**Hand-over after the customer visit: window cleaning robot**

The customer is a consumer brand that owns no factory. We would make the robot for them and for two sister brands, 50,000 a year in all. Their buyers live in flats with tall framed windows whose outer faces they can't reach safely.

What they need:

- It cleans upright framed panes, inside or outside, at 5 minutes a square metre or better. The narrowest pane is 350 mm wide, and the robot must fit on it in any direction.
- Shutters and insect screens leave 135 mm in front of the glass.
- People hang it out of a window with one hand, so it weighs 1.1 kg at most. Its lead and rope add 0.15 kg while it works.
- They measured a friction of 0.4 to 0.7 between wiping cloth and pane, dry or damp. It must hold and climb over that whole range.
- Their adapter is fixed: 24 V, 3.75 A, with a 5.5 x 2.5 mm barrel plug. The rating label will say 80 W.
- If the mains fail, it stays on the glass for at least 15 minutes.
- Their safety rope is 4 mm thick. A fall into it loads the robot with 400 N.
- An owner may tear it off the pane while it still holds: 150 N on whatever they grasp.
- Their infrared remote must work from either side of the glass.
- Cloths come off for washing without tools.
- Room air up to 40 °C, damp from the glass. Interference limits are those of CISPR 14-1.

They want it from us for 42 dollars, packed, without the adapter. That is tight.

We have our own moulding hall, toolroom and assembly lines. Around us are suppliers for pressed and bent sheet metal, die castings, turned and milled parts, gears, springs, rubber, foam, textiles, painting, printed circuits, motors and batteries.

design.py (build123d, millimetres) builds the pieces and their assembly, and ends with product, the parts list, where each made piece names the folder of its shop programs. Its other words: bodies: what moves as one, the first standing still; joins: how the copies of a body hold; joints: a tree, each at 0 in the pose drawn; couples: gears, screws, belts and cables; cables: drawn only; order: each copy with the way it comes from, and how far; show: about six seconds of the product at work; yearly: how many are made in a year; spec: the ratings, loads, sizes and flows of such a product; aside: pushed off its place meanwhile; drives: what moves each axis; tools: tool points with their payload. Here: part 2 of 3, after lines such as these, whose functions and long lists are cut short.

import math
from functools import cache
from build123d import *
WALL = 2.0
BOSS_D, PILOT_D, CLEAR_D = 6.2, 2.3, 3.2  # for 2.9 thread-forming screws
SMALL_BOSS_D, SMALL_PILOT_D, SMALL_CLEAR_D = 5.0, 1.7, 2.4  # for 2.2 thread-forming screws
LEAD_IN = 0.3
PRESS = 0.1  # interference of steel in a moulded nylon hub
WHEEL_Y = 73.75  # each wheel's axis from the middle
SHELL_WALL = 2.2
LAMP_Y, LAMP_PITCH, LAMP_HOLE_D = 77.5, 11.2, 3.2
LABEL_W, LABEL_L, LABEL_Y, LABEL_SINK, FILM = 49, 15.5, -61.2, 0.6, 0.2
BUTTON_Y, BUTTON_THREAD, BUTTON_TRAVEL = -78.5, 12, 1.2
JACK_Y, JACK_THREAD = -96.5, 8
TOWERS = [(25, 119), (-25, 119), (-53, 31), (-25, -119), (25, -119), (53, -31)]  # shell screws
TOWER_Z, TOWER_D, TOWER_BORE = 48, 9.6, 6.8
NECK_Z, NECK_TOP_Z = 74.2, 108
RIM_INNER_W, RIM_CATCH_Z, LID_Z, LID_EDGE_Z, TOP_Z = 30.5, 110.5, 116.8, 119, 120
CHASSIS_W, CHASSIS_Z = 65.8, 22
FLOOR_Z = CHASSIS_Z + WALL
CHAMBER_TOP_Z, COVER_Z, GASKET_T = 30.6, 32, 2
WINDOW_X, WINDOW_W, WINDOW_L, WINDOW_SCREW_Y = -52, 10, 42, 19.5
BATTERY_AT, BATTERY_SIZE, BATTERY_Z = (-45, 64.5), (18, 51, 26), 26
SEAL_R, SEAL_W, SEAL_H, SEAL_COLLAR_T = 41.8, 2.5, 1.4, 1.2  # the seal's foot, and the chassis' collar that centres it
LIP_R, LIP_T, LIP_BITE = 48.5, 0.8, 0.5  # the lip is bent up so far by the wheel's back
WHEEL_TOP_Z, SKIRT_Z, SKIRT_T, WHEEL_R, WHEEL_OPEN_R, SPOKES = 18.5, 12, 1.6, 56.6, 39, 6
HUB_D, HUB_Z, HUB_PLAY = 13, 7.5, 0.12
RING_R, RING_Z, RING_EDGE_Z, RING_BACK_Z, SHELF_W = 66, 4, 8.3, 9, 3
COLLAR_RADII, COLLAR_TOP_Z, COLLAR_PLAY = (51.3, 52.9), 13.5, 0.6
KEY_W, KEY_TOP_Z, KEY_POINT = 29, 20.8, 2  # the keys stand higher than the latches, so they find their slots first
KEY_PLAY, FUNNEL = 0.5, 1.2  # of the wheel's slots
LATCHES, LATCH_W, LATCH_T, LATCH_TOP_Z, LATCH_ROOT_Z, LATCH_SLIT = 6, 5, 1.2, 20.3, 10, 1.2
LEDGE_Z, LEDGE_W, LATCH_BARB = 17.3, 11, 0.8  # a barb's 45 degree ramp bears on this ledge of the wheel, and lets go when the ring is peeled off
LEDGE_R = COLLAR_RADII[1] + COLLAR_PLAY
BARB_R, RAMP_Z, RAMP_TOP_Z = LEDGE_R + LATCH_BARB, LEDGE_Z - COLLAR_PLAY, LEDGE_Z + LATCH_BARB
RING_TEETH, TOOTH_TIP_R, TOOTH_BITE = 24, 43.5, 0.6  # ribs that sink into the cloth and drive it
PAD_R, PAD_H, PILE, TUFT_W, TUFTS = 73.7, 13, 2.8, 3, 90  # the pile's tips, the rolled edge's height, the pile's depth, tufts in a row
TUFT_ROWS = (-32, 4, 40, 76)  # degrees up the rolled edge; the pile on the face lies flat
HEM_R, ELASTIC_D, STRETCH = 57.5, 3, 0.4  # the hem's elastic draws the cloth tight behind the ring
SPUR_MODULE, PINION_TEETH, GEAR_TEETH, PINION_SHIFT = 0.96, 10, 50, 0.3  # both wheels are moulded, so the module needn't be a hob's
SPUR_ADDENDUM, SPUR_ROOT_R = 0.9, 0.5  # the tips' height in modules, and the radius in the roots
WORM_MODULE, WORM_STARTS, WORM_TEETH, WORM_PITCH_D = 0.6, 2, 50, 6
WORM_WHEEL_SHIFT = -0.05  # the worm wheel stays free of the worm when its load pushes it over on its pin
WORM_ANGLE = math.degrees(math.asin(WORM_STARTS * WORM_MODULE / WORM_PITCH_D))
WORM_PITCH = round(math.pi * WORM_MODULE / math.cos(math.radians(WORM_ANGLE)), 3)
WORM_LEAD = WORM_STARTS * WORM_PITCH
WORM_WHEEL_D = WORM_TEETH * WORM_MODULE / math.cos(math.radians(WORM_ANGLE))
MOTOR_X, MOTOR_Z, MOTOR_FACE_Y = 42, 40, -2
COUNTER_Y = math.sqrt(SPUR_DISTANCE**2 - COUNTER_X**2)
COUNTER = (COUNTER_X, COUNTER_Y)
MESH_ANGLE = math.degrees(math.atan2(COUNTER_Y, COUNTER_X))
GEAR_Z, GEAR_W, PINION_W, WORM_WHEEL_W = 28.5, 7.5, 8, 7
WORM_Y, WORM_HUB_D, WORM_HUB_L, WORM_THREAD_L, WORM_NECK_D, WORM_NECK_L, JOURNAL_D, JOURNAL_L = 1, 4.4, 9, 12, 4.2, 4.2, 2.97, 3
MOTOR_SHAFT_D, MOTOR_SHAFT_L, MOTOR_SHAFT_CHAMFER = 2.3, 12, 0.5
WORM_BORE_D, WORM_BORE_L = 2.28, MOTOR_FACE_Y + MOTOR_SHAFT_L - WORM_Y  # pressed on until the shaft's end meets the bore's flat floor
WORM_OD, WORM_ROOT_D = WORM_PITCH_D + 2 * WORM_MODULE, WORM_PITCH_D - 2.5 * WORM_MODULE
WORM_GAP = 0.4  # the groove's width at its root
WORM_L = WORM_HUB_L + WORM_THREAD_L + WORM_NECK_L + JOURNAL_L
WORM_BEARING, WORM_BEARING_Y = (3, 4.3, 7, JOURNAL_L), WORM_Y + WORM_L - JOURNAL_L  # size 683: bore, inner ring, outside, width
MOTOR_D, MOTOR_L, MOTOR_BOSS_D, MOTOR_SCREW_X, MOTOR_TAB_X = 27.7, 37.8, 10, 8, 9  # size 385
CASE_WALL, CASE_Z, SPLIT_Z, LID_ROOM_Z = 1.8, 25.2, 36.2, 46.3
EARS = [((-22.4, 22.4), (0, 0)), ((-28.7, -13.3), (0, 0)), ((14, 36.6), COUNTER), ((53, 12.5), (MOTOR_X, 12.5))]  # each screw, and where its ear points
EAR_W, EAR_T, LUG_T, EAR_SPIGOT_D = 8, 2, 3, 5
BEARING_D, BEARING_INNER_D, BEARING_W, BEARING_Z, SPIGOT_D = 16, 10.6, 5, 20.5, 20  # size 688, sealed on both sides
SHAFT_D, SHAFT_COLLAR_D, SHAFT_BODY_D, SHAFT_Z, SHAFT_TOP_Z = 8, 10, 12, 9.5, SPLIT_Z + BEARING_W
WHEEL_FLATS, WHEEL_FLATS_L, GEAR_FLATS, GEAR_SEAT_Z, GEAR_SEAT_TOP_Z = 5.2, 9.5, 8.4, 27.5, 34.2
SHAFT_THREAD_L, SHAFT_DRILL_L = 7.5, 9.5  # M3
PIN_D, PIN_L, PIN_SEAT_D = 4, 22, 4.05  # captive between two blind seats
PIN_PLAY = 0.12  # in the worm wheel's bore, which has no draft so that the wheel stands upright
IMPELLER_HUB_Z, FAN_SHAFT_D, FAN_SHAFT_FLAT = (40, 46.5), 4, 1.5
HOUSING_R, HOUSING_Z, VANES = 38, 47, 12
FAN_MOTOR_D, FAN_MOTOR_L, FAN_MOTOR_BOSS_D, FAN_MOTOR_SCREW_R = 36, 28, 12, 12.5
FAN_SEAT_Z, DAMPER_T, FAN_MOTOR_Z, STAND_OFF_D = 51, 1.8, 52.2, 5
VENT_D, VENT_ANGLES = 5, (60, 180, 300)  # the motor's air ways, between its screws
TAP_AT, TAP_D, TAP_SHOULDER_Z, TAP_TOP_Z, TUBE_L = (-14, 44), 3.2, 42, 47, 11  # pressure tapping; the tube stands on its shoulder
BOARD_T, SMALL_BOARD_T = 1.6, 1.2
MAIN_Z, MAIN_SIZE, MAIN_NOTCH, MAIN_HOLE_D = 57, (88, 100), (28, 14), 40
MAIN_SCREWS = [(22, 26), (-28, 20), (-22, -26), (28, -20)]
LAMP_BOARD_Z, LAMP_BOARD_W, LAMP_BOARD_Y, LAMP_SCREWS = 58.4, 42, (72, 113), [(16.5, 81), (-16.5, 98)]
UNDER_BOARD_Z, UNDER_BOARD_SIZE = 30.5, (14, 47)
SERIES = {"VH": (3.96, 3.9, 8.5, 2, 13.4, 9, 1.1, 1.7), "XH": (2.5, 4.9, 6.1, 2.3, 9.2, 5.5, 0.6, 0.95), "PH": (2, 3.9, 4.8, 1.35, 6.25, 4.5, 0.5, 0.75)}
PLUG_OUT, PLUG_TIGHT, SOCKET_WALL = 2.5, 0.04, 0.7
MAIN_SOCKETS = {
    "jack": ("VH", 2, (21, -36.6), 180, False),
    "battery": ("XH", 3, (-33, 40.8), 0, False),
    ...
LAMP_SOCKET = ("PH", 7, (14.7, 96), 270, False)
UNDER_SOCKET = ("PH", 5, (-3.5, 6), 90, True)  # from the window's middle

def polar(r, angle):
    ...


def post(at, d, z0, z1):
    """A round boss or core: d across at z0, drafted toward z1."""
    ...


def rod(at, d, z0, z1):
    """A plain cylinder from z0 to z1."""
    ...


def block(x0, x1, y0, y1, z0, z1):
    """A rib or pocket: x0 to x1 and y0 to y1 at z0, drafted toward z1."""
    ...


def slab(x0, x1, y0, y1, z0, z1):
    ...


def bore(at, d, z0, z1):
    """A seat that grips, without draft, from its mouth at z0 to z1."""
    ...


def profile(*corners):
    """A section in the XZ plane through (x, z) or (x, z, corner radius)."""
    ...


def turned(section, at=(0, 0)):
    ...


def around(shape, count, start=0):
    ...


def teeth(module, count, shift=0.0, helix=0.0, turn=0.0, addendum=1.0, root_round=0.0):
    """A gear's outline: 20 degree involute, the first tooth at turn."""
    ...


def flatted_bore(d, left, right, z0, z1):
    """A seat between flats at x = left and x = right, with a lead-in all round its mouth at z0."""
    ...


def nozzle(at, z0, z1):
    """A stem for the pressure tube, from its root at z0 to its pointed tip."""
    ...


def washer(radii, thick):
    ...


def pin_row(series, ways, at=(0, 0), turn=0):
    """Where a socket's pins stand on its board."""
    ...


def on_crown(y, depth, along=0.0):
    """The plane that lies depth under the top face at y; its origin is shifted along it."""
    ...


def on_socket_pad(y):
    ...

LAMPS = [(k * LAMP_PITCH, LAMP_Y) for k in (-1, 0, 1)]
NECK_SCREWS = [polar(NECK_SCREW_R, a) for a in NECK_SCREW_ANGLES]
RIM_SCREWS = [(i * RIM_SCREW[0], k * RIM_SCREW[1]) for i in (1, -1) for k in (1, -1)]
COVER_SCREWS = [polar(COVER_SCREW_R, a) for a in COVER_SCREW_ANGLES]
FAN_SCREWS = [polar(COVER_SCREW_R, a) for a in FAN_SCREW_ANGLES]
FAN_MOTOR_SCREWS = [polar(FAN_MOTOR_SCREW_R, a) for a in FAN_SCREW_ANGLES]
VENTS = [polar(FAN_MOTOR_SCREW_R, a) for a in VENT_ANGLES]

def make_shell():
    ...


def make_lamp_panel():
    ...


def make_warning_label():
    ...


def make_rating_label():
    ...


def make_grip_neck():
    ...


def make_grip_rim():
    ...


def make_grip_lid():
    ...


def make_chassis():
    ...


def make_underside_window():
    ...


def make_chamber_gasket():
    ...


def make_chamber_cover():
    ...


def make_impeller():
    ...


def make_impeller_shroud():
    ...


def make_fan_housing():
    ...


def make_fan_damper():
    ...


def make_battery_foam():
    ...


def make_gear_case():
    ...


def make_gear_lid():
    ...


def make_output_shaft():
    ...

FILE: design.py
def make_output_gear():
    top, rim_r, hub_r, web = GEAR_Z + GEAR_W, SPUR_MODULE * GEAR_TEETH / 2 - 4, SHAFT_BODY_D / 2 + 2, 2.4
    flat = (GEAR_FLATS - PRESS) / 2
    with BuildPart() as gear:
        with BuildSketch(Plane.XY.offset(GEAR_Z)):
            add(teeth(SPUR_MODULE, GEAR_TEETH, -PINION_SHIFT, turn=MESH_ANGLE + 180 / GEAR_TEETH, addendum=SPUR_ADDENDUM, root_round=SPUR_ROOT_R))
        extrude(amount=GEAR_W)
        for face, depth in ((GEAR_Z, (GEAR_W - web) / 2), (top, (web - GEAR_W) / 2)):
            add(turned(profile((hub_r, face), (rim_r, face), (rim_r - 0.2, face + depth), (hub_r + 0.2, face + depth))), mode=Mode.SUBTRACT)
        add(rod((0, 0), 2 * hub_r - 0.4, GEAR_SEAT_Z, GEAR_Z))
        add(rod((0, 0), BEARING_INNER_D - 0.2, top, SPLIT_Z))  # the upper bearing's inner ring traps this lip on the shaft's shoulder
        add([flatted_bore(SHAFT_BODY_D - PRESS, -flat, flat, GEAR_SEAT_Z, GEAR_SEAT_TOP_Z), rod((0, 0), SHAFT_D + 0.2, GEAR_Z, SPLIT_Z)], mode=Mode.SUBTRACT)
    return gear.part


def worm_wheel_with(rim):
    """The pinion, hub and web that are moulded in one with the worm wheel's rim."""
    low, top, rim_r = GEAR_Z + PINION_W, GEAR_Z + PINION_W + WORM_WHEEL_W, WORM_WHEEL_D / 2 - 2.7
    with BuildPart() as wheel:
        add(rim)
        add(turned(profile((4.2, top), (rim_r, top), (rim_r - 0.1, low + 2.4), (4.3, low + 2.4))), mode=Mode.SUBTRACT)
        with BuildSketch(Plane.XY.offset(GEAR_Z)):
            add(teeth(SPUR_MODULE, PINION_TEETH, PINION_SHIFT, turn=MESH_ANGLE + 180, addendum=SPUR_ADDENDUM, root_round=SPUR_ROOT_R))
        extrude(amount=PINION_W)
        add([bore((0, 0), PIN_D + PIN_PLAY, z, (GEAR_Z + top) / 2) for z in (GEAR_Z, top)], mode=Mode.SUBTRACT)
    return wheel.part


def make_worm_wheel():
    twist = math.degrees(WORM_WHEEL_W * math.tan(math.radians(WORM_ANGLE)) / (WORM_WHEEL_D / 2))
    face = teeth(WORM_MODULE, WORM_TEETH, WORM_WHEEL_SHIFT, helix=WORM_ANGLE, turn=-twist / 2)
    return worm_wheel_with(Solid.extrude_linear_with_rotation(face, (0, 0, 0), (0, 0, WORM_WHEEL_W), twist).translate((0, 0, GEAR_Z + PINION_W)))


def make_worm():
    """Along z from the hub's end; two right-hand starts."""
    hub, tip, root, neck, journal = WORM_HUB_D / 2, WORM_OD / 2, WORM_ROOT_D / 2, WORM_NECK_D / 2, JOURNAL_D / 2
    z1, z2, z3 = WORM_HUB_L, WORM_HUB_L + WORM_THREAD_L, WORM_L - JOURNAL_L
    mouth = WORM_GAP / 2 + (tip + 0.2 - root) * math.tan(math.radians(20))
    groove = profile((root, -WORM_GAP / 2), (tip + 0.2, -mouth), (tip + 0.2, mouth), (root, WORM_GAP / 2))
    turn = Solid.sweep(groove, Wire([Edge.make_helix(WORM_LEAD, WORM_LEAD, root)]), is_frenet=True)
    with BuildPart() as worm:
        add(turned(profile((0, 0), (hub - LEAD_IN, 0), (hub, LEAD_IN), (hub, z1), (tip - 1, z1), (tip, z1 + 1), (tip, z2), (neck, z2), (neck, z3), (journal, z3), (journal, WORM_L - LEAD_IN), (journal - LEAD_IN, WORM_L), (0, WORM_L))))
        for k in range(-5, 4):
            add(turn.translate((0, 0, COUNTER_Y - WORM_Y + k * WORM_PITCH)), mode=Mode.SUBTRACT)
        add(bore((0, 0), WORM_BORE_D, 0, WORM_BORE_L), mode=Mode.SUBTRACT)
    return worm.part


# ---------------------------------------------------------------- wheel, ring and cloth
def arc_piece(section, *half_widths):
    """The part of a turned section that lies about +x, between sides through (half width, z)."""
    sides = [(0, y, z) for y, z in half_widths] + [(0, -y, z) for y, z in half_widths[::-1]]
    return turned(section) & Solid.extrude(Face(Wire.make_polygon(sides)), (RING_R, 0, 0))


def make_wheel():
    top, under, skirt_r, inner = WHEEL_TOP_Z, WHEEL_TOP_Z - WALL, WHEEL_R - SKIRT_T, COLLAR_RADII[0] - COLLAR_PLAY
    outer_skirt = [(WHEEL_R - 0.1, top), (WHEEL_R, SKIRT_Z), (skirt_r + 0.5, SKIRT_Z), (skirt_r, SKIRT_Z + 1), (skirt_r - 0.1, under)]  # clear of the barbs
    inner_skirt = [(inner, under), (inner - 0.1, RING_BACK_Z + 0.5), (inner - 0.5, RING_BACK_Z), (inner - SKIRT_T + 0.1, RING_BACK_Z), (inner - SKIRT_T, under)]  # seats on the ring's shelf
    through = profile((inner, under), (LEDGE_R, under), (LEDGE_R, top), (inner, top))
    over_ledge = profile((inner - 0.5, LEDGE_Z), (BARB_R + 0.6, LEDGE_Z), (BARB_R + 0.6, top), (inner - 0.5, top))
    slot, flat = (KEY_W + KEY_PLAY) / 2, (WHEEL_FLATS + HUB_PLAY) / 2
    with BuildPart() as wheel:
        add(turned(profile((WHEEL_OPEN_R, top), *outer_skirt, *inner_skirt, (WHEEL_OPEN_R, under))))
        add(post((0, 0), HUB_D, top, HUB_Z))
        add(around(slab(3.5, WHEEL_OPEN_R + 1, -3, 3, under, top), SPOKES, 30))
        add(around(block(3.5, inner - 1, -0.8, 0.8, under, RING_BACK_Z + 1), SPOKES, 30))
        for section in (through, over_ledge):
            add(around(arc_piece(section, (LEDGE_W / 2, under), (LEDGE_W / 2, top)), LATCHES), mode=Mode.SUBTRACT)
        add(around(arc_piece(through, (slot + FUNNEL, under), (slot, LEDGE_Z), (slot, top)), LATCHES, 30), mode=Mode.SUBTRACT)
        add(flatted_bore(SHAFT_D + HUB_PLAY, -flat, flat, top, SHAFT_Z), mode=Mode.SUBTRACT)
        add(rod((0, 0), CLEAR_D, HUB_Z, top), mode=Mode.SUBTRACT)
    return wheel.part


def make_cloth_ring():
    (r0, r1), under, back = COLLAR_RADII, RING_BACK_Z - WALL, RING_BACK_Z
    shelf_r, bite_z, root = r0 - SHELF_W, RING_Z - TOOTH_BITE, [(r0 + 0.1, COLLAR_TOP_Z), (r1, COLLAR_TOP_Z)]
    section = profile((shelf_r, under), (RING_R - 1.9, RING_EDGE_Z - WALL), (RING_R - 1.7, RING_Z), (RING_R - 0.1, RING_Z, 0.8), (RING_R, RING_EDGE_Z), (r1, back), *root[::-1], (r0, back), (shelf_r, back))
    latch = profile(*root, (r1, RAMP_Z), (BARB_R, RAMP_TOP_Z), (BARB_R, RAMP_TOP_Z + 0.2), (LEDGE_R - LEAD_IN, LATCH_TOP_Z), (r1 - LATCH_T + 0.2, LATCH_TOP_Z), (r1 - LATCH_T, RAMP_Z))
    key = profile(*root, (r1 - 0.1, KEY_TOP_Z - 0.8), (r1 - 0.4, KEY_TOP_Z), (r0 + 0.3, KEY_TOP_Z))
    slits = [block(r0 - 1, r1 + 1, y - LATCH_SLIT / 2, y + LATCH_SLIT / 2, COLLAR_TOP_Z, LATCH_ROOT_Z) for y in ((LATCH_W + LATCH_SLIT) / 2, -(LATCH_W + LATCH_SLIT) / 2)]
    tooth = profile((TOOTH_TIP_R, bite_z), (RING_R - 4, bite_z), (RING_R - 1.5, RING_Z + 0.1), (RING_R - 1.5, under + 0.5), (shelf_r + 0.5, under + 0.5), (shelf_r, under), (TOOTH_TIP_R, RING_Z + 0.6))
    with BuildPart() as ring:
        add(turned(section))
        add(around(arc_piece(latch, (LATCH_W / 2, COLLAR_TOP_Z), (LATCH_W / 2 - 0.1, LATCH_TOP_Z)), LATCHES))
        add([copy for slit in slits for copy in around(slit, LATCHES)], mode=Mode.SUBTRACT)
        add(around(arc_piece(key, (KEY_W / 2 + 0.07, COLLAR_TOP_Z), (KEY_W / 2, KEY_TOP_Z - KEY_POINT), (KEY_W / 2 - KEY_POINT, KEY_TOP_Z)), LATCHES, 30))
        add(around(Solid.extrude(tooth.translate((0, -1, 0)), (0, 2, 0)) & block(TOOTH_TIP_R - 1, RING_R, -0.65, 0.65, back, bite_z - 1), RING_TEETH))
    return ring.part


def make_wheel_seal():
    """A face seal whose lip points outward, so that the room's air presses it on the wheel; drawn unbent."""
    foot_r, foot_z, tip_z = SEAL_R + SEAL_W, CHASSIS_Z - SEAL_H, WHEEL_TOP_Z - LIP_BITE
    heel = (SEAL_R + SEAL_W / 2, foot_z)
    dx, dz = polar(LIP_T, 90 - math.degrees(math.atan2(foot_z - tip_z, LIP_R - heel[0])))
    with BuildPart() as seal:
        add(turned(profile((SEAL_R, CHASSIS_Z), (SEAL_R, foot_z), heel, (LIP_R, tip_z), (LIP_R + dx, tip_z + dz), (foot_r, foot_z + 0.3, 0.5), (foot_r, CHASSIS_Z))))
    return seal.part


# ---------------------------------------------------------------- boards, bare
def lamp_pins():
    return [(x + dx, y) for x, y in LAMPS for dx in (-1.27, 1.27)]


def drill_socket(socket):
    with Locations(*pin_row(*socket[:4])):
        Circle(SERIES[socket[0]][7] / 2, mode=Mode.SUBTRACT)


def main_outline():
    (w, l), (nx, ny) = (size / 2 for size in MAIN_SIZE), MAIN_NOTCH
    half = [(w, -l), (w, ny), (nx, ny), (nx, l)]
    return half + [(-x, -y) for x, y in half]


def make_main_board():
    with BuildPart() as board:
        with BuildSketch() as plan:
            Polygon(*main_outline(), align=None)
            fillet(plan.vertices(), 1.5)
            Circle(MAIN_HOLE_D / 2, mode=Mode.SUBTRACT)
            with Locations(*MAIN_SCREWS):
                Circle(SMALL_CLEAR_D / 2, mode=Mode.SUBTRACT)
            for socket in MAIN_SOCKETS.values():
                drill_socket(socket)
        extrude(amount=BOARD_T)
    return board.part


def make_lamp_board():
    with BuildPart() as board:
        with BuildSketch():
            with Locations((0, sum(LAMP_BOARD_Y) / 2)):
                RectangleRounded(LAMP_BOARD_W, LAMP_BOARD_Y[1] - LAMP_BOARD_Y[0], 1.5)
            with Locations(*LAMP_SCREWS):
                Circle(SMALL_CLEAR_D / 2, mode=Mode.SUBTRACT)
            with Locations(*lamp_pins()):
                Circle(0.45, mode=Mode.SUBTRACT)
            drill_socket(LAMP_SOCKET)
        extrude(amount=SMALL_BOARD_T)
    return board.part


def make_underside_board():
    with BuildPart() as board:
        with BuildSketch():
            RectangleRounded(*UNDER_BOARD_SIZE, 1.5)
            with Locations((0, WINDOW_SCREW_Y), (0, -WINDOW_SCREW_Y)):
                Circle(SMALL_CLEAR_D / 2, mode=Mode.SUBTRACT)
            drill_socket(UNDER_SOCKET)
        extrude(amount=SMALL_BOARD_T)
    return board.part


# ---------------------------------------------------------------- bought parts
def make_screw(d, length, head_d, head_h, pointed=True):
    """A pan head screw with a cross recess."""
    tip = [(0, -length), (d / 10, -length), (d / 2, 0.8 * d - length)] if pointed else [(0, -length), (0.38 * d, -length), (d / 2, 0.12 * d - length)]
    with BuildPart() as screw:
        add(turned(profile(*tip, (d / 2, 0), (head_d / 2, 0), (head_d / 2, head_h, head_h * 0.5), (0, head_h))))
        with Locations((0, 0, head_h)):
            Box(head_d * 0.55, d / 5, head_h, mode=Mode.SUBTRACT)
            Box(d / 5, head_d * 0.55, head_h, mode=Mode.SUBTRACT)
    return screw.part


def make_nut(thread, flats, high):
    with BuildPart() as nut:
        with BuildSketch():
            RegularPolygon(flats / 2, 6, major_radius=False, rotation=30)
            Circle(thread / 2, mode=Mode.SUBTRACT)
        extrude(amount=high)
        add(turned(profile((0, 0), (flats / 2, 0), (flats * 0.6, flats * 0.06), (flats * 0.6, high - flats * 0.06), (flats / 2, high), (0, high))), mode=Mode.INTERSECT)
    return nut.part


def make_lock_nut():
    with BuildPart() as nut:
        add(make_nut(3, 5.5, 2.4))
        add(turned(profile((1.5, 2.4), (2.6, 2.4), (2.6, 3.6), (2.2, 4), (1.5, 4))))
    return nut.part


def bearing_rings(bore_d, inner_d, outside_d, width):
    with BuildPart() as outer:
        add(washer((inner_d / 2 + 0.05, outside_d / 2), width))
        chamfer(outer.edges().filter_by(GeomType.CIRCLE).group_by(SortBy.RADIUS)[-1], LEAD_IN)
    return washer((bore_d / 2, inner_d / 2), width), outer.part


def make_bearing_inner():
    return bearing_rings(SHAFT_D, BEARING_INNER_D, BEARING_D, BEARING_W)[0]


def make_bearing_outer():
    return bearing_rings(SHAFT_D, BEARING_INNER_D, BEARING_D, BEARING_W)[1]


def make_worm_bearing_inner():
    return bearing_rings(*WORM_BEARING)[0]


def make_worm_bearing_outer():
    return bearing_rings(*WORM_BEARING)[1]


def make_counter_pin():
    with BuildPart() as pin:
        add(rod((0, 0), PIN_D, 0, PIN_L))
        chamfer(pin.edges().filter_by(GeomType.CIRCLE), 0.4)
    return pin.part


def make_o_ring():
    with BuildPart() as ring:
        Torus(SPIGOT_D / 2 + 0.75, 0.75)
    return ring.part


def make_wheel_motor():
    """Front face on z = 0, the shaft toward +z."""
    with BuildPart() as motor:
        add(turned(profile((0, 2), (MOTOR_BOSS_D / 2, 2), (MOTOR_BOSS_D / 2, 0), (MOTOR_D / 2, 0, 0.9), (MOTOR_D / 2, 5.5 - MOTOR_L), (MOTOR_D / 2 - 0.5, 5.5 - MOTOR_L), (MOTOR_D / 2 - 0.5, -MOTOR_L), (5, -MOTOR_L), (5, -MOTOR_L - 2.5), (0, -MOTOR_L - 2.5))))
        add(around(slab(MOTOR_TAB_X - 0.2, MOTOR_TAB_X + 0.2, -1.4, 1.4, -MOTOR_L - 5, -MOTOR_L), 2))
        add([rod((0, 0), MOTOR_SHAFT_D + 0.04, -3, 2), *around(rod((MOTOR_SCREW_X, 0), 2.5, -4, 0), 2)], mode=Mode.SUBTRACT)
    return motor.part


def make_wheel_motor_shaft():
    with BuildPart() as shaft:
        add(rod((0, 0), MOTOR_SHAFT_D, -2.9, MOTOR_SHAFT_L))
        chamfer(shaft.edges().group_by(Axis.Z)[-1], MOTOR_SHAFT_CHAMFER)
    return shaft.part


def make_fan_motor():
    """Mounting face on z = 0, the shaft toward -z; the driver sits in the rear cap."""
    r = FAN_MOTOR_D / 2
    with BuildPart() as motor:
        add(turned(profile((0, -3), (FAN_MOTOR_BOSS_D / 2, -3), (FAN_MOTOR_BOSS_D / 2, 0), (r, 0, 0.8), (r, FAN_MOTOR_L - 7), (r - 0.6, FAN_MOTOR_L - 7), (r - 0.6, FAN_MOTOR_L, 1.5), (0, FAN_MOTOR_L))))
        add([rod((0, 0), 5.06, -3, 18), *[rod(at, 3, 0, 6) for at in FAN_MOTOR_SCREWS]], mode=Mode.SUBTRACT)
        add([rod(at, VENT_D, 0, FAN_MOTOR_L) for at in VENTS], mode=Mode.SUBTRACT)  # the air passes the driver and runs between the windings
    return motor.part


def make_fan_motor_shaft():
    """The nut clamps the impeller against its collar."""
    r, (z0, z1) = FAN_SHAFT_D / 2, (z - FAN_MOTOR_Z for z in IMPELLER_HUB_Z)
    with BuildPart() as shaft:
        add(turned(profile((0, z0 - 5), (1.5, z0 - 5), (1.5, z0 + 0.3), (r - LEAD_IN, z0 + 0.3), (r, z0 + 0.3 + LEAD_IN), (r, z1), (3.5, z1), (3.5, z1 + 1.5), (2.5, z1 + 1.5), (2.5, 17.9), (0, 17.9))))
        add(slab(FAN_SHAFT_FLAT, 5, -5, 5, z0, z1), mode=Mode.SUBTRACT)
    return shaft.part


def make_cloth():
    """A pile bonnet as it sits on its ring; the tufts round its edge vary in length and lean."""
    roll_r, inside, hem_z = PAD_H / 2, RING_R - STRETCH, RING_BACK_Z - 0.3
    middle = PAD_R - PILE - roll_r
    with BuildSketch(Plane.XZ) as section:
        with BuildLine():
            Polyline((middle, PAD_H), (HEM_R + ELASTIC_D / 2, hem_z + ELASTIC_D))
            ThreePointArc((HEM_R + ELASTIC_D / 2, hem_z + ELASTIC_D), (HEM_R, hem_z + ELASTIC_D / 2), (HEM_R + ELASTIC_D / 2, hem_z))
            Polyline((HEM_R + ELASTIC_D / 2, hem_z), (inside, RING_EDGE_Z), (inside, RING_Z), (0, RING_Z), (0, 0), (middle, 0))
            ThreePointArc((middle, 0), (middle + roll_r, roll_r), (middle, PAD_H))
        make_face()
    tufts = []
    for row, tilt in enumerate(TUFT_ROWS):
        for k in range(TUFTS):
            long, lean = 1 + PILE - (5 * k + 3 * row) % 9 / 8, (7 * k + 4 * row) % 10 / 5 - 0.9
            tuft = Solid.make_wedge(TUFT_W, long, TUFT_W, 1, 1 + lean, TUFT_W - 1, TUFT_W - 1 + lean).translate((-TUFT_W / 2, roll_r - 1, -TUFT_W / 2))
            tufts.append(Rot(0, 0, (k + row / 2) * 360 / TUFTS) * Pos(0, middle, roll_r) * Rot(tilt, 0, 0) * Rot(0, 90, 0) * tuft)
    with BuildPart() as cloth:
        revolve(section.sketch, Axis.Z)
        add(tufts)
    return cloth.part


def make_battery():
    with BuildPart() as pack:
        Box(*BATTERY_SIZE, align=(Align.CENTER, Align.CENTER, Align.MIN))
        fillet(pack.edges().filter_by(Axis.Y), 1.5)
    return pack.part


def make_button_body():
    with BuildPart() as body:
        add(turned(profile((5.1, -2), (5.1, 2), (7.8, 2, 0.9), (7.8, 0), (BUTTON_THREAD / 2, 0), (BUTTON_THREAD / 2, -8), (5, -8), (5, -11), (0, -11), (0, -2))))
        add(around(slab(2.25, 2.75, -1.1, 1.1, -15, -11), 2))
    return body.part


def make_button_cap():
    with BuildPart() as cap:
        add(turned(profile((0, BUTTON_TRAVEL - 2), (5, BUTTON_TRAVEL - 2), (5, 2.6, 0.7), (0, 2.6))))
    return cap.part


def make_jack():
    """For a 5.5 x 2.5 barrel plug; the panel's front is z = 0."""
    r = JACK_THREAD / 2
    with BuildPart() as jack:
        add(turned(profile((0, -12), (5, -12), (5, -SHELL_WALL), (r, -SHELL_WALL), (r, 5.6), (r - 0.4, 6), (2.85, 6), (2.85, -4), (0, -4))))
        add(turned(profile((0, -4), (1.25, -4), (1.25, 4.5, 1), (0, 4.5))))
        add(around(slab(2.25, 2.75, -1.1, 1.1, -16, -12), 2))
    return jack.part


def make_lamp():
    """A 3 mm lamp on a spacer; the board's top is z = 0, its dome ends 0.3 above the top face."""
    high = on_crown(LAMP_Y, -0.3).origin.Z - LAMP_BOARD_Z - SMALL_BOARD_T
    with BuildPart() as lamp:
        add(turned(profile((0, 0), (2, 0), (2, high - 4.4), (1.5, high - 4.4), (1.5, high, 1.2), (0, high))))
        add(around(slab(1.02, 1.52, -0.25, 0.25, -SMALL_BOARD_T - 1, 0), 2))
    return lamp.part


def make_pressure_sensor():
    """Under the main board, whose underside is z = 0."""
    with BuildPart() as sensor:
        add([slab(-3.5, 3.5, -3.5, 3.5, -3.5, 0), nozzle((0, 0), -3.5, -9.5)])
        add([slab(x - 1, x + 1, y - 0.4, y + 0.4, -0.3, 0) for x in (-4.2, 4.2) for y in (-2.54, 0, 2.54)])
        add(rod((0, 0), 1.2, -9.5, -3), mode=Mode.SUBTRACT)
    return sensor.part


def make_pressure_tube():
    return washer((TAP_D / 2 - 0.1, TAP_D / 2 + 0.9), TUBE_L)


def socket_mouth(series, upright):
    """The plane of a socket's mouth, facing out."""
    _, _, high, _, front, deep, _, _ = SERIES[series]
    return Plane((0, 0, deep + 1.5)) if upright else Plane((0, front, high / 2), x_dir=(-1, 0, 0), z_dir=(0, 1, 0))


def plug_body(series, ways, tight=0.0):
    """What enters a socket's mouth, with its key."""
    pitch, extra, high, _, _, deep, _, _ = SERIES[series]
    w, h = ((ways - 1) * pitch + extra + tight) / 2 - SOCKET_WALL, high / 2 - SOCKET_WALL
    return slab(-w, w, -h, h, -deep, 0).fuse(slab(-0.8, 0.8, 0, high / 2, -deep, 0))


def make_socket(series, ways, upright=False):
    """A shrouded header; the middle of its pin row is the origin."""
    pitch, extra, high, back, front, deep, pin, _ = SERIES[series]
    w = ((ways - 1) * pitch + extra) / 2
    with BuildPart() as socket:
        add(slab(-w, w, -high / 2, high / 2, 0, deep + 1.5) if upright else slab(-w, w, -back, front, 0, high))
        add(plug_body(series, ways).moved(socket_mouth(series, upright).location), mode=Mode.SUBTRACT)
        add([rod(at, pin, -3, 0) for at in pin_row(series, ways)])
    return socket.part


def make_plug(series, ways):
    pitch, extra, high, *_ = SERIES[series]
    w = ((ways - 1) * pitch + extra) / 2
    with BuildPart() as plug:
        add([plug_body(series, ways, PLUG_TIGHT), slab(-w, w, SOCKET_WALL - high / 2, high / 2 - SOCKET_WALL, 0, PLUG_OUT)])
    return plug.part


# ---------------------------------------------------------------- places
FLIP = Rot(180, 0, 0)
WHEELS = [Rot(0, 0, turn) * Pos(0, WHEEL_Y, 0) for turn in (0, 180)]
TO_WORM = Plane((0, 0, 0), x_dir=(-1, 0, 0), z_dir=(0, 1, 0)).location  # z along the motor


def on_motor(y, dx=0):
    return Pos(MOTOR_X + dx, y, MOTOR_Z) * TO_WORM


def socket_place(socket, board):
    return board * Pos(*socket[2]) * Rot(0, 0, socket[3])


def plug_place(socket, board):
    return socket_place(socket, board) * socket_mouth(socket[0], socket[4]).location


ON_MAIN, ON_LAMP_BOARD, ON_UNDER_BOARD = Pos(0, 0, MAIN_Z + BOARD_T), Pos(0, 0, LAMP_BOARD_Z + SMALL_BOARD_T), Pos(WINDOW_X, 0, UNDER_BOARD_Z + SMALL_BOARD_T)
BUTTON, JACK = on_socket_pad(BUTTON_Y).location, on_socket_pad(JACK_Y).location
MOTORS = [MAIN_SOCKETS["upper motor"], MAIN_SOCKETS["lower motor"]]
LAMP_ENDS = [(MAIN_SOCKETS["lamps"], ON_MAIN), (LAMP_SOCKET, ON_LAMP_BOARD)]
UNDER_ENDS = [(MAIN_SOCKETS["underside"], ON_MAIN), (UNDER_SOCKET, ON_UNDER_BOARD)]
BEARING_HEIGHTS = (BEARING_Z, SPLIT_Z)

if __name__ == "__main__":
    case, gear_lid, shaft, gear, worm_wheel, worm = make_gear_case(), make_gear_lid(), make_output_shaft(), make_output_gear(), make_worm_wheel(), make_worm()
    motor, motor_shaft, pin, o_ring = make_wheel_motor(), make_wheel_motor_shaft(), make_counter_pin(), make_o_ring()
    inner, outer, worm_inner, worm_outer = make_bearing_inner(), make_bearing_outer(), make_worm_bearing_inner(), make_worm_bearing_outer()
    wheel, ring, cloth, seal = make_wheel(), make_cloth_ring(), make_cloth(), make_wheel_seal()
    screw, long_screw, small_screw = make_screw(2.9, 9.5, 5.5, 2.4), make_screw(2.9, 13, 5.5, 2.4), make_screw(2.2, 6.5, 4.2, 1.8)
    m3_screw, motor_screw, foam, lamp = make_screw(3, 8, 5.6, 2.4, False), make_screw(2.5, 5, 5, 2.1, False), make_battery_foam(), make_lamp()
    motor_socket, motor_plug, lamp_socket, lamp_plug, under_plug = make_socket("XH", 2), make_plug("XH", 2), make_socket("PH", 7), make_plug("PH", 7), make_plug("PH", 5)
    assembly = Compound(
        children=[
            Location() * make_chassis(),  # Chassis-1
            Location() * make_shell(),  # Shell-1
            Location() * make_grip_neck(),  # Grip neck-1
            Location() * make_grip_rim(),  # Grip rim-1
            Location() * make_grip_lid(),  # Grip lid-1
            Location() * make_lamp_panel(),  # Lamp panel-1
            on_crown(LABEL_Y, LABEL_SINK).location * make_warning_label(),  # Warning label-1
            Pos(0, 0, CHASSIS_Z - FILM) * make_rating_label(),  # Rating label-1
            BUTTON * make_button_body(),  # Button body-1
            BUTTON * make_button_cap(),  # Button cap-1
            BUTTON * Pos(0, 0, -SHELL_WALL) * FLIP * make_nut(BUTTON_THREAD, 14, 2.5),  # Button nut-1
            JACK * make_jack(),  # Power jack-1
            JACK * make_nut(JACK_THREAD, 10, 2.2),  # Jack nut-1
            Location() * make_underside_window(),  # Underside window-1
            Pos(0, 0, CHAMBER_TOP_Z) * make_chamber_gasket(),  # Chamber gasket-1
            Location() * make_chamber_cover(),  # Chamber cover-1
            Location() * make_fan_housing(),  # Fan housing-1
            Pos(0, 0, FAN_SEAT_Z) * make_fan_damper(),  # Fan damper-1
            Pos(0, 0, FAN_MOTOR_Z) * make_fan_motor(),  # Fan motor-1
            Pos(0, 0, FAN_MOTOR_Z) * make_fan_motor_shaft(),  # Fan motor shaft-1
            Location() * make_impeller(),  # Impeller-1
            Location() * make_impeller_shroud(),  # Impeller shroud-1
            Pos(0, 0, IMPELLER_HUB_Z[0]) * FLIP * make_lock_nut(),  # Impeller nut-1
            *[w * case for w in WHEELS],  # Gear case
            *[w * gear_lid for w in WHEELS],  # Gear lid
            *[w * shaft for w in WHEELS],  # Output shaft
            *[w * gear for w in WHEELS],  # Output gear
            *[w * Pos(*COUNTER) * worm_wheel for w in WHEELS],  # Worm wheel
            *[w * Pos(*COUNTER, CASE_Z) * pin for w in WHEELS],  # Counter pin
            *[w * on_motor(WORM_Y) * worm for w in WHEELS],  # Worm
            *[w * on_motor(WORM_BEARING_Y) * worm_inner for w in WHEELS],  # Worm bearing inner ring
            *[w * on_motor(WORM_BEARING_Y) * worm_outer for w in WHEELS],  # Worm bearing outer ring
            *[w * on_motor(MOTOR_FACE_Y) * motor for w in WHEELS],  # Wheel motor
            *[w * on_motor(MOTOR_FACE_Y) * motor_shaft for w in WHEELS],  # Wheel motor shaft
            *[w * on_motor(0, dx) * motor_screw for w in WHEELS for dx in (-MOTOR_SCREW_X, MOTOR_SCREW_X)],  # Motor screw
            *[w * Pos(0, 0, z) * inner for w in WHEELS for z in BEARING_HEIGHTS],  # Bearing inner ring
            *[w * Pos(0, 0, z) * outer for w in WHEELS for z in BEARING_HEIGHTS],  # Bearing outer ring
            *[w * Pos(0, 0, (FLOOR_Z + CASE_Z) / 2) * o_ring for w in WHEELS],  # Case O-ring
            *[w * Pos(*at, SPLIT_Z + LUG_T) * long_screw for w in WHEELS for at, _ in EARS],  # Drive screw
            *[w * seal for w in WHEELS],  # Wheel seal
            *[w * wheel for w in WHEELS],  # Wheel
            *[w * Pos(0, 0, HUB_Z) * FLIP * m3_screw for w in WHEELS],  # Wheel screw
            *[w * ring for w in WHEELS],  # Cloth ring
            *[w * cloth for w in WHEELS],  # Cloth
            Pos(*BATTERY_AT, BATTERY_Z) * make_battery(),  # Battery-1
            *[Pos(*BATTERY_AT, z) * foam for z in (FLOOR_Z, BATTERY_Z + BATTERY_SIZE[2])],  # Battery foam
            Pos(0, 0, MAIN_Z) * make_main_board(),  # Main board-1
            Pos(0, 0, LAMP_BOARD_Z) * make_lamp_board(),  # Lamp board-1
            Pos(WINDOW_X, 0, UNDER_BOARD_Z) * make_underside_board(),  # Underside board-1
            ON_LAMP_BOARD * Pos(*LAMPS[0]) * lamp,  # Blue lamp-1
            ON_LAMP_BOARD * Pos(*LAMPS[1]) * lamp,  # Red lamp-1
            ON_LAMP_BOARD * Pos(*LAMPS[2]) * lamp,  # Green lamp-1
            Pos(*TAP_AT, MAIN_Z) * make_pressure_sensor(),  # Pressure sensor-1
            Pos(*TAP_AT, TAP_SHOULDER_Z) * make_pressure_tube(),  # Pressure tube-1
            socket_place(MAIN_SOCKETS["jack"], ON_MAIN) * make_socket("VH", 2),  # Supply socket-1
            plug_place(MAIN_SOCKETS["jack"], ON_MAIN) * make_plug("VH", 2),  # Supply plug-1
            socket_place(MAIN_SOCKETS["battery"], ON_MAIN) * make_socket("XH", 3),  # Battery socket-1
            plug_place(MAIN_SOCKETS["battery"], ON_MAIN) * make_plug("XH", 3),  # Battery plug-1
            socket_place(MAIN_SOCKETS["fan"], ON_MAIN) * make_socket("XH", 4, True),  # Fan socket-1
            plug_place(MAIN_SOCKETS["fan"], ON_MAIN) * make_plug("XH", 4),  # Fan plug-1
            socket_place(MAIN_SOCKETS["button"], ON_MAIN) * make_socket("PH", 2),  # Button socket-1
            plug_place(MAIN_SOCKETS["button"], ON_MAIN) * make_plug("PH", 2),  # Button plug-1
            *[socket_place(s, ON_MAIN) * motor_socket for s in MOTORS],  # Motor socket
            *[plug_place(s, ON_MAIN) * motor_plug for s in MOTORS],  # Motor plug
            *[socket_place(*end) * lamp_socket for end in LAMP_ENDS],  # Lamp socket
            *[plug_place(*end) * lamp_plug for end in LAMP_ENDS],  # Lamp plug
            socket_place(*UNDER_ENDS[0]) * make_socket("PH", 5),  # Underside socket-1
            socket_place(*UNDER_ENDS[1]) * make_socket("PH", 5, True),  # Underside header-1
            *[plug_place(*end) * under_plug for end in UNDER_ENDS],  # Underside plug
            *[Pos(*at, TOWER_Z - WALL) * FLIP * screw for at in TOWERS],  # Shell screw

            *[Pos(*at, NECK_Z - SHELL_WALL) * FLIP * screw for at in NECK_SCREWS],  # Neck screw
            *[Pos(*at, COVER_Z + WALL) * screw for at in COVER_SCREWS],  # Cover screw
            *[Pos(*at, HOUSING_Z + WALL) * screw for at in FAN_SCREWS],  # Fan screw
            *[Pos(*at, FAN_SEAT_Z - WALL) * FLIP * m3_screw for at in FAN_MOTOR_SCREWS],  # Fan motor screw
            *[Pos(*at, RIM_CATCH_Z + WALL) * small_screw for at in RIM_SCREWS],  # Rim screw
            *[ON_MAIN * Pos(*at) * small_screw for at in MAIN_SCREWS],  # Main board screw
            *[Pos(*at, LAMP_BOARD_Z) * FLIP * small_screw for at in LAMP_SCREWS],  # Lamp board screw
            *[ON_UNDER_BOARD * Pos(0, y) * small_screw for y in (WINDOW_SCREW_Y, -WINDOW_SCREW_Y)],  # Underside board screw
        ]
    )


# ---------------------------------------------------------------- the product
UP, DOWN = [0, 0, 1], [0, 0, -1]
WHITE, BLACK, GREY, CLOTH = "#eef0f5 plastic", "black plastic", "dark grey plastic", "#cbc2bc fabric"
WHEEL_MOTOR = "brushed DC motor 385, 24 V, 11500 rpm idle, 7700 rpm at 0.02 N m and 1.1 A, stall 0.06 N m, with varistor ring, chokes and suppression capacitors in its end cap"
FAN_MOTOR = "brushless DC fan motor 3628, through-ventilated, with built-in driver and ball bearings, 12 to 24 V, speed-regulated to 20000 rpm, 0.025 N m, 70 W"
BUTTON_UNIT = "panel push button 12 mm, momentary, 16 mm bezel, 2 A"
JACK_UNIT = "DC barrel socket, panel 5.5 x 2.5, M8, 24 V 5 A"
SIDES = ("upper", "lower")


def made(name, material, finish, **more):
    return {name: {"folder": name.lower().replace(" ", "_"), "material": material, "finish": finish, **more}}


def bought(name, sold_as, material, finish, grams, **more):
    return {name: {"bought": sold_as, "material": material, "finish": finish, "grams": grams, **more}}


def standard(sold_as, *names):
    return {name: {"bought": sold_as} for name in names}


def connector(name, series, ways):
    amps = {"VH": 10, "XH": 3, "PH": 2}[series]
    return {**bought(f"{name} socket", f"JST {series} header, {ways} way, keyed, {amps} A", "PA66", "white plastic", 0.2 * ways),
            **bought(f"{name} plug", f"JST {series} crimp plug, {ways} way, keyed, {amps} A", "PA66", "white plastic", 0.12 * ways)}


def thread(male, d, pitch, at, z0, z1):
    return {"male": male, "d": d, "pitch": pitch, "from": [*at, z0], "to": [*at, z1]}


def copies(name, count, first=1):
    return [f"{name}-{first + k}" for k in range(count)]


def point(place, x=0.0, y=0.0, z=0.0):
    return [round(v, 3) for v in (place * Pos(x, y, z)).position]


def way(place, x=0.0, y=0.0, z=0.0):
    return [round(a - b, 3) + 0.0 for a, b in zip(point(place, x, y, z), point(place))]


def put(names, source=None, travel=40, **more):
    return {"put": [names] if isinstance(names, str) else names, **({"from": source, "travel": travel} if source else {}), **more}


def lead(d, colour, *through):
    return {"d": d, "finish": f"{colour} plastic", "through": [["body", list(at), list(heading)] for at, heading in through]}


def out_of(socket, board, pin=0.0):
    """A wire leaving the back of a plug."""
    place = plug_place(socket, board)
    return point(place, pin * SERIES[socket[0]][0], 0, PLUG_OUT), way(place, z=1)


def into(socket, board, pin=0.0):
    at, heading = out_of(socket, board, pin)
    return at, [-v for v in heading]


def cores(*colours):
    """Each core of a lead, with its place from the middle of the plug."""
    return [(k - (len(colours) - 1) / 2, colour) for k, colour in enumerate(colours)]


def loop(path, rise):
    """A service loop, for a core that lies so much above its middle."""
    return [((x, y, z + rise), heading) for (x, y, z), heading in path]


def drive_joints(n):
    side, w = SIDES[n], WHEELS[n]
    return [
        {"name": f"{side} wheel", "type": "hinge", "on": "body", "moves": f"{side} wheel", "at": point(w, z=BEARING_Z), "axis": UP},
        {"name": f"{side} countershaft", "type": "hinge", "on": "body", "moves": f"{side} countershaft", "at": point(w, *COUNTER, MOTOR_Z), "axis": UP},
        {"name": f"{side} rotor", "type": "hinge", "on": "body", "moves": f"{side} rotor", "at": point(w, MOTOR_X, MOTOR_FACE_Y, MOTOR_Z), "axis": way(w, y=1)},
    ]


def drive_bodies(n):
    side, k = SIDES[n], n + 1
    on_wheel = ("Output shaft", "Output gear", "Wheel", "Wheel screw", "Cloth ring", "Cloth")
    return {f"{side} wheel": [f"{name}-{k}" for name in on_wheel] + copies("Bearing inner ring", 2, 2 * k - 1),
            f"{side} countershaft": [f"Worm wheel-{k}"], f"{side} rotor": [f"Wheel motor shaft-{k}", f"Worm-{k}", f"Worm bearing inner ring-{k}"]}


def drive_joins(k):
    return [
        [f"Worm-{k}", f"Wheel motor shaft-{k}", "press"], [f"Bearing outer ring-{2 * k - 1}", f"Gear case-{k}", "press"], [f"Bearing outer ring-{2 * k}", f"Gear lid-{k}", "press"],
        *[[ring, f"Output shaft-{k}", "press"] for ring in copies("Bearing inner ring", 2, 2 * k - 1)],
        [f"Output gear-{k}", f"Output shaft-{k}", "press"],  # takes up the play only: the flats drive it, and the upper bearing traps it
        [f"Worm bearing inner ring-{k}", f"Worm-{k}", "glue"],  # retaining compound
        [f"Wheel screw-{k}", f"Output shaft-{k}", "glue"], *[[screw, f"Wheel motor-{k}", "glue"] for screw in copies("Motor screw", 2, 2 * k - 1)],  # thread locker
        [f"Wheel seal-{k}", "Chassis-1", "glue"],
        [f"Cloth ring-{k}", f"Wheel-{k}", "snap"],  # goes on with about 40 N; six ramps hold about 80 N against 16 N of suction, and peel off at about 30 N
    ]


def drive_steps(n):
    k, along = n + 1, way(WHEELS[n], y=1)
    low, high = ([f"Bearing inner ring-{i}", f"Bearing outer ring-{i}"] for i in (2 * k - 1, 2 * k))
    return [
        {"group": f"motor {k}", "steps": [put([f"Wheel motor-{k}", f"Wheel motor shaft-{k}"]), put(f"Worm-{k}", along, 15), put([f"Worm bearing inner ring-{k}", f"Worm bearing outer ring-{k}"], along, 10)]},
        {"group": f"shaft {k}", "steps": [put(f"Output shaft-{k}"), put(f"Output gear-{k}", UP, 20), put(high, UP, 10)]},
        {"group": f"drive {k}", "steps": [
            put(f"Gear case-{k}"), put(low, UP), put(f"@motor {k}", UP), put(copies("Motor screw", 2, 2 * k - 1), along), put(f"@shaft {k}", UP),
            # The worm wheel rolls into both meshes on its way down, along the slant of its teeth; its pin follows
            put(f"Worm wheel-{k}", way(WHEELS[n], y=ROLL_IN_SLANT, z=1), 20, lead=ROLL_IN_LEAD, at=point(WHEELS[n], *COUNTER, SPLIT_Z)), put(f"Counter pin-{k}", UP),
            # Both meshes and the pin get 2 g of PAO grease with PTFE, NLGI 2, before the lid shuts them in
            put(f"Gear lid-{k}", UP), put(f"Case O-ring-{k}", DOWN, 20)]},
        put(f"@drive {k}", UP), put(copies("Drive screw", 4, 4 * k - 3), UP),
    ]


def pad_steps(k):
    return [
        put(f"Wheel seal-{k}", DOWN), put(f"Wheel-{k}", DOWN), put(f"Wheel screw-{k}", DOWN),
        {"group": f"pad {k}", "steps": [put(f"Cloth ring-{k}"), put(f"Cloth-{k}", in_place="opened")]},  # its elastic hem is stretched over the ring
        put(f"@pad {k}", DOWN),
    ]


def motor_leads(n):
    w, socket = WHEELS[n], MOTORS[n]
    tab_y = MOTOR_FACE_Y - MOTOR_L - 3.8
    return [lead(1.3, colour, (point(w, MOTOR_X + side * MOTOR_TAB_X, tab_y, MOTOR_Z + 1.4), UP), into(socket, ON_MAIN, -side / 2)) for side, colour in ((1, "red"), (-1, "black"))]


def tab(place, x, depth):
    return point(place, x, 0, -depth)


MAIN_BOARD_SOCKETS = ["Supply socket-1", "Battery socket-1", "Fan socket-1", "Button socket-1", "Motor socket-1", "Motor socket-2", "Lamp socket-1", "Underside socket-1"]
LAMP_NAMES = ["Blue lamp-1", "Red lamp-1", "Green lamp-1"]
PLUGS = [  # plug, its socket, and where that stands
    ("Supply plug-1", "Supply socket-1", MAIN_SOCKETS["jack"], ON_MAIN), ("Battery plug-1", "Battery socket-1", MAIN_SOCKETS["battery"], ON_MAIN),
    ("Fan plug-1", "Fan socket-1", MAIN_SOCKETS["fan"], ON_MAIN), ("Button plug-1", "Button socket-1", MAIN_SOCKETS["button"], ON_MAIN),
    ("Motor plug-1", "Motor socket-1", MOTORS[0], ON_MAIN), ("Motor plug-2", "Motor socket-2", MOTORS[1], ON_MAIN),
    ("Lamp plug-1", "Lamp socket-1", *LAMP_ENDS[0]), ("Underside plug-1", "Underside socket-1", *UNDER_ENDS[0]),
    ("Underside plug-2", "Underside header-1", *UNDER_ENDS[1]), ("Lamp plug-2", "Lamp socket-2", *LAMP_ENDS[1]),
]
SHELL_PLUGS, SHELL_LIFT = ("Supply plug-1", "Button plug-1", "Lamp plug-1"), 40
ON_SHELL = ["Shell-1", "Lamp panel-1", "Warning label-1", "Grip neck-1", "Grip rim-1", "Lamp board-1", "Lamp socket-2", "Lamp plug-2", "Button body-1", "Button cap-1", "Button nut-1", "Power jack-1", "Jack nut-1",
            *LAMP_NAMES, *copies("Rim screw", 4), *copies("Neck screw", 4), *copies("Lamp board screw", 2)]
PLUG_STEPS = {plug: put(plug, out_of(socket, board)[1], 10) for plug, _, socket, board in PLUGS}
# The shell's three leads are long enough to be plugged while it is held up, and too short to reach the seam or a screw tower
JACK_LOOP = [((21, -95, 52), (1, 0.3, 0)), ((31, -80, 54), (0, 1, 0.3)), ((22, -64, 61), (-0.2, 1, 0.2))]
BUTTON_LOOP = [((-10, -68, 55), (-1, 0, 0)), ((-21, -76, 55), (-1, -0.3, 0)), ((-27, -69, 58), (0.2, 1, 0.3)), ((-19, -64, 60), (1, 0.3, 0))]
LAMP_LOOP = [((37, 86, 57), (0, -1, 0)), ((26, 75, 53), (-1, 0, 0)), ((12, 73, 53), (-1, -0.5, 0)), ((10, 64, 57), (0.4, -1, 0.4))]
ROLL_IN_LEAD, ROLL_IN_SLANT = 650, 0.056  # the worm wheel's way into its two meshes: a steep screw, leaning along the worm
WIPE, SWING = 420, 25  # degrees a second: the wiping wheel, and the other, which swings the body round its own pad

product = {
    "name": "Twin-pad window cleaning robot",
    "yearly": 50000,
    "pieces": {
        **made("Chassis", "ABS", BLACK), **made("Shell", "ABS", WHITE), **made("Grip neck", "ABS", WHITE), **made("Grip rim", "ABS", "#fb6a35 plastic"),
        **made("Grip lid", "ABS", "#f1f1f1 plastic"), **made("Lamp panel", "PC", "#050506 plastic"), **made("Underside window", "PC", "#8d9092 plastic"),
        **made("Warning label", "PET", "#1e1e20 plastic"), **made("Rating label", "PET", "#9aa3a8 plastic"),
        **made("Chamber gasket", "foam", "dark grey foam"), **made("Chamber cover", "ABS", GREY), **made("Fan housing", "ABS", GREY), **made("Fan damper", "foam", "dark grey foam"),
        **made("Impeller", "PA6-GF30", "#d8d2bd plastic"), **made("Impeller shroud", "PA6-GF30", "#d8d2bd plastic"),
        **made("Gear case", "PA6-GF30", GREY), **made("Gear lid", "PA6-GF30", GREY), **made("Output gear", "PA6", "#e9e2cc plastic"), **made("Worm wheel", "acetal (POM)", "white plastic"),
        **made("Output shaft", "stainless steel 303", "stainless steel", threads=[thread(False, 3, 0.5, (0, 0), SHAFT_Z, SHAFT_Z + SHAFT_THREAD_L)]), **made("Worm", "brass C360", "brass"),
        **made("Wheel", "acetal (POM)", BLACK), **made("Cloth ring", "PP", BLACK), **made("Wheel seal", "rubber NBR", "black rubber"), **made("Battery foam", "foam", "dark grey foam"),
        **made("Main board", "FR4", "green plastic"), **made("Lamp board", "FR4", "green plastic"), **made("Underside board", "FR4", "green plastic"),
        **bought("Wheel motor", WHEEL_MOTOR, "steel", "zinc steel", 75, threads=[thread(False, 2.5, 0.45, (x, 0), 0, -4) for x in (MOTOR_SCREW_X, -MOTOR_SCREW_X)]),
        **bought("Wheel motor shaft", WHEEL_MOTOR, "steel", "steel", 0.5),
        **bought("Fan motor", FAN_MOTOR, "steel", "zinc steel", 84, threads=[thread(False, 3, 0.5, at, 0, 6) for at in FAN_MOTOR_SCREWS]),
        **bought("Fan motor shaft", FAN_MOTOR, "steel", "steel", 4.5, threads=[thread(True, 3, 0.5, (0, 0), IMPELLER_HUB_Z[0] - FAN_MOTOR_Z + 0.3, IMPELLER_HUB_Z[0] - FAN_MOTOR_Z - 5)]),
        **bought("Cloth", "microfibre pile bonnet with elastic hem, for a 130 mm pad", "fabric", CLOTH, 12),
        **bought("Battery", "lithium polymer pack 4S, 14.8 V, 0.5 Ah, 10 C, with protection board and thermistor", "lithium polymer", "#2f62b8 plastic", 52),
        **bought("Button body", BUTTON_UNIT, "PA66", BLACK, 2.5, threads=[thread(True, BUTTON_THREAD, 0.75, (0, 0), 0, -8)]),
        **bought("Button cap", BUTTON_UNIT, "stainless steel 304", "stainless steel", 0.8),
        **bought("Button nut", BUTTON_UNIT, "nickel brass", "nickel", 1.1, threads=[thread(False, BUTTON_THREAD, 0.75, (0, 0), 0, 2.5)]),
        **bought("Power jack", JACK_UNIT, "nickel brass", "nickel", 5, threads=[thread(True, JACK_THREAD, 0.75, (0, 0), -SHELL_WALL, 5.6)]),
        **bought("Jack nut", "panel nut M8 x 0.75, 10 across flats", "nickel brass", "nickel", 0.7, threads=[thread(False, JACK_THREAD, 0.75, (0, 0), 0, 2.2)]),
        **bought("Blue lamp", "LED 3 mm blue, 3 V 20 mA, on a spacer", "epoxy", "#2020d8 plastic", 0.2),
        **bought("Red lamp", "LED 3 mm red, 2 V 20 mA, on a spacer", "epoxy", "#e0202e plastic", 0.2),
        **bought("Green lamp", "LED 3 mm green, 2.1 V 20 mA, on a spacer", "epoxy", "#38d050 plastic", 0.2),
        **bought("Pressure sensor", "pressure sensor XGZP6859D, 3.3 V, -10 to 0 kPa", "PPS", BLACK, 0.4),
        **bought("Pressure tube", "silicone tube 3 x 5", "silicone", "clear", 0.2),
        **connector("Supply", "VH", 2), **connector("Battery", "XH", 3), **connector("Fan", "XH", 4), **connector("Button", "PH", 2),
        **connector("Motor", "XH", 2), **connector("Lamp", "PH", 7), **connector("Underside", "PH", 5),
        **bought("Underside header", "JST PH header, top entry, 5 way, keyed, 2 A", "PA66", "white plastic", 0.6),
        **standard("BEARING 688", "Bearing inner ring", "Bearing outer ring"), **standard("BEARING 683", "Worm bearing inner ring", "Worm bearing outer ring"),
        **standard("ISO2338 4x22", "Counter pin"), **standard("ORING 20x1.5", "Case O-ring"),
        **standard("ISO10511 M3", "Impeller nut"), **standard("ISO7045 M3x8", "Wheel screw", "Fan motor screw"), **standard("ISO7045 M2.5x5", "Motor screw"),
        **standard("TAPPING 2.9x13", "Drive screw"), **standard("TAPPING 2.9x9.5", "Shell screw", "Neck screw", "Cover screw", "Fan screw"),
        **standard("TAPPING 2.2x6.5", "Rim screw", "Main board screw", "Lamp board screw", "Underside board screw"),
    },
    "bodies": {"body": ["Chassis-1"], **drive_bodies(0), **drive_bodies(1), "fan": ["Fan motor shaft-1", "Impeller-1", "Impeller shroud-1", "Impeller nut-1"], "button": ["Button cap-1"]},
    "joins": [
        *drive_joins(1), *drive_joins(2), ["Grip lid-1", "Grip rim-1", "snap"],
        ["Impeller shroud-1", "Impeller-1", "weld"],  # ultrasonic; the rotor is balanced once it is on its motor
        ["Lamp panel-1", "Shell-1", "glue"], ["Warning label-1", "Shell-1", "glue"], ["Rating label-1", "Chassis-1", "glue"], ["Underside window-1", "Chassis-1", "glue"],
        ["Battery foam-1", "Chassis-1", "glue"], ["Battery foam-2", "Battery-1", "glue"], ["Chamber gasket-1", "Chamber cover-1", "glue"],
        *[[screw, "Fan motor-1", "glue"] for screw in copies("Fan motor screw", 3)],  # pre-applied dry epoxy thread locker; a wet anaerobic one would crack the ABS
        ["Pressure tube-1", "Chamber cover-1", "press"], ["Pressure tube-1", "Pressure sensor-1", "press"],
        *[[name, "Main board-1", "solder"] for name in (*MAIN_BOARD_SOCKETS, "Pressure sensor-1")],
        *[[name, "Lamp board-1", "solder"] for name in (*LAMP_NAMES, "Lamp socket-2")], ["Underside header-1", "Underside board-1", "solder"],
        *[[plug, socket, "press"] for plug, socket, *_ in PLUGS],  # contact springs and a friction lock hold them
    ],
    "joints": [
        *drive_joints(0), *drive_joints(1),
        {"name": "fan", "type": "hinge", "on": "body", "moves": "fan", "at": [0, 0, FAN_MOTOR_Z], "axis": UP},
        {"name": "button", "type": "slide", "on": "body", "moves": "button", "at": point(BUTTON), "axis": way(BUTTON, z=-1), "range": [0, BUTTON_TRAVEL]},
    ],
    "couples": [
        *[{"follows": f"{side} countershaft", "drive": f"{side} wheel", "ratio": -GEAR_TEETH / PINION_TEETH, "between": [f"Worm wheel-{k}", f"Output gear-{k}"]} for k, side in enumerate(SIDES, 1)],
        *[{"follows": f"{side} rotor", "drive": f"{side} countershaft", "ratio": -WORM_TEETH / WORM_STARTS, "starts": WORM_STARTS, "between": [f"Worm-{k}", f"Worm wheel-{k}"]} for k, side in enumerate(SIDES, 1)],
    ],
    # The fan's 65 m/s tips give about 2.8 kPa: 37 N on each pad, and at a friction of 0.5 a grip of 37 N in all against 12 N of weight, lead and rope.
    # 125 to 1, 66% through the greased gears: the motor's 0.02 N m give 1.6 N m at 62 rpm, and the bridges' 1.5 A limit gives 2.3 N m.
    # Wiping takes 0.5 x 37 N x 57 mm = 1.05 N m for the cloth and 0.1 for the seal's lip (2.4 N): 1.15 N m at 70 rpm and 0.8 A, or 1.6 N m at a friction of 0.7.
    # The wiping pad slides almost freely sideways, so the other wheel swings the body with 0.5 N m at most. Each wheel wipes half the time, and its worm then loses 4 W.
    # The fan motor loses 12 W at work; the impeller's back ribs draw about 1 l/s through it, and it runs about 40 K over the room.
    "drives": [
        *[{"joint": f"{side} wheel", "by": [f"Wheel motor-{k}", f"Wheel motor shaft-{k}"], "rated": 1.6, "peak": 2.3, "speed": WIPE} for k, side in enumerate(SIDES, 1)],
        {"joint": "fan", "by": ["Fan motor-1", "Fan motor shaft-1"], "rated": 0.025, "peak": 0.04, "speed": 120000},
    ],
    "tools": [{"on": "Power jack-1", "at": point(JACK), "payload_kg": 0.15}],  # the pads are its tools and it has no rated payload; this is the hanging lead and rope
    # Rails
    #   24 V, 3.75 A: outside adapter -> jack -> red and black 0.75 mm2 -> supply plug -> 5 A fuse; feeds both wheel bridges, the charger and the held rail.
    #     Fan 2 + wheels 0.9 + charger 0.2 + logic 0.03 = 3.1 A at work (75 W), and 3.73 A with the wheels stalled
    #   battery, 14.8 V, 2 A: pack with protection and thermistor -> three-core lead -> battery plug -> 3 A fuse -> latch transistor; charged at 0.25 A to 4.2 V a cell
    #   held rail, 24 V or battery through changeover diodes, 3 A: fan and the 3.3 V converter. When the mains fail, the wheels stop and the controller slows the fan
    #     to 15000 rpm: 20 W and 1.6 A at most, 1.6 kPa, a grip of 21 N against 12 N, for 20 minutes
    #   3.3 V, 0.2 A: controller, inertial and pressure sensors, lamps, buzzer, infrared receivers
    # Loads and inputs
    #   each wheel motor: a DRV8870 bridge, 1.1 A rated; the two share their shunts, which limit them together to 1.5 A -> motor plug -> two wires of 0.35 mm2;
    #     no brake: at rest the two pads, 147 apart, hold the body whether the wheels are free or not
    #   fan motor: its own driver, 2 A at work; 2.9 A only off the glass, when the wheels are off -> fan plug -> four-core lead (supply, return, speed command, speed signal)
    #   button: button plug -> two wires; while held it pulls both bridges' current limit to zero, the controller then keeps them off; it also wakes the battery latch
    #   lamp board: seven cores of 0.08 mm2; underside board: five; pressure sensor: silicone tube from the chamber
    "cables": [
        *motor_leads(0), *motor_leads(1),
        lead(1.8, "red", (tab(JACK, 2.75, 14.6), (1, 0, 0)), *loop(JACK_LOOP, 1.1), into(MAIN_SOCKETS["jack"], ON_MAIN, 0.5)),
        lead(1.8, "black", (tab(JACK, -2.5, 16), DOWN), ((5, -97, 46), (1, -0.2, 0)), *loop(JACK_LOOP, -1.1), into(MAIN_SOCKETS["jack"], ON_MAIN, -0.5)),
        *[lead(1, colour, (point(BUTTON, 5 * pin, 1.1, -13.8), (0, 1, 0)), *loop(BUTTON_LOOP, 1.2 * pin), into(MAIN_SOCKETS["button"], ON_MAIN, pin))
          for pin, colour in cores("yellow", "white")],
        *[lead(1.3, colour, ((1.5 * pin, -4, FAN_MOTOR_Z + FAN_MOTOR_L), UP), ((1.5 * pin, -14.5, 87), (0, -1, 0)), ((1.5 * pin, -25, 78), DOWN), into(MAIN_SOCKETS["fan"], ON_MAIN, pin))
          for pin, colour in cores("yellow", "blue", "black", "red")],
        *[lead(1.3, colour, ((BATTERY_AT[0] + BATTERY_SIZE[0] / 2, 82 - 1.6 * pin, 46), (1, 0, 0)), ((-27 - 1.6 * pin, 74, 52), (0, -1, 0.7)), into(MAIN_SOCKETS["battery"], ON_MAIN, pin))
          for pin, colour in cores("black", "white", "red")],
        *[lead(0.9, colour, out_of(*LAMP_ENDS[1], pin), *loop(LAMP_LOOP, pin), into(*LAMP_ENDS[0], pin))
          for pin, colour in cores("red", "black", *["grey"] * 5)],
        *[lead(0.9, colour, out_of(*UNDER_ENDS[1], pin), ((-54 + pin, 7.5, 52), UP), into(*UNDER_ENDS[0], -pin))
          for pin, colour in cores("grey", "grey", "grey", "black", "red")],
    ],
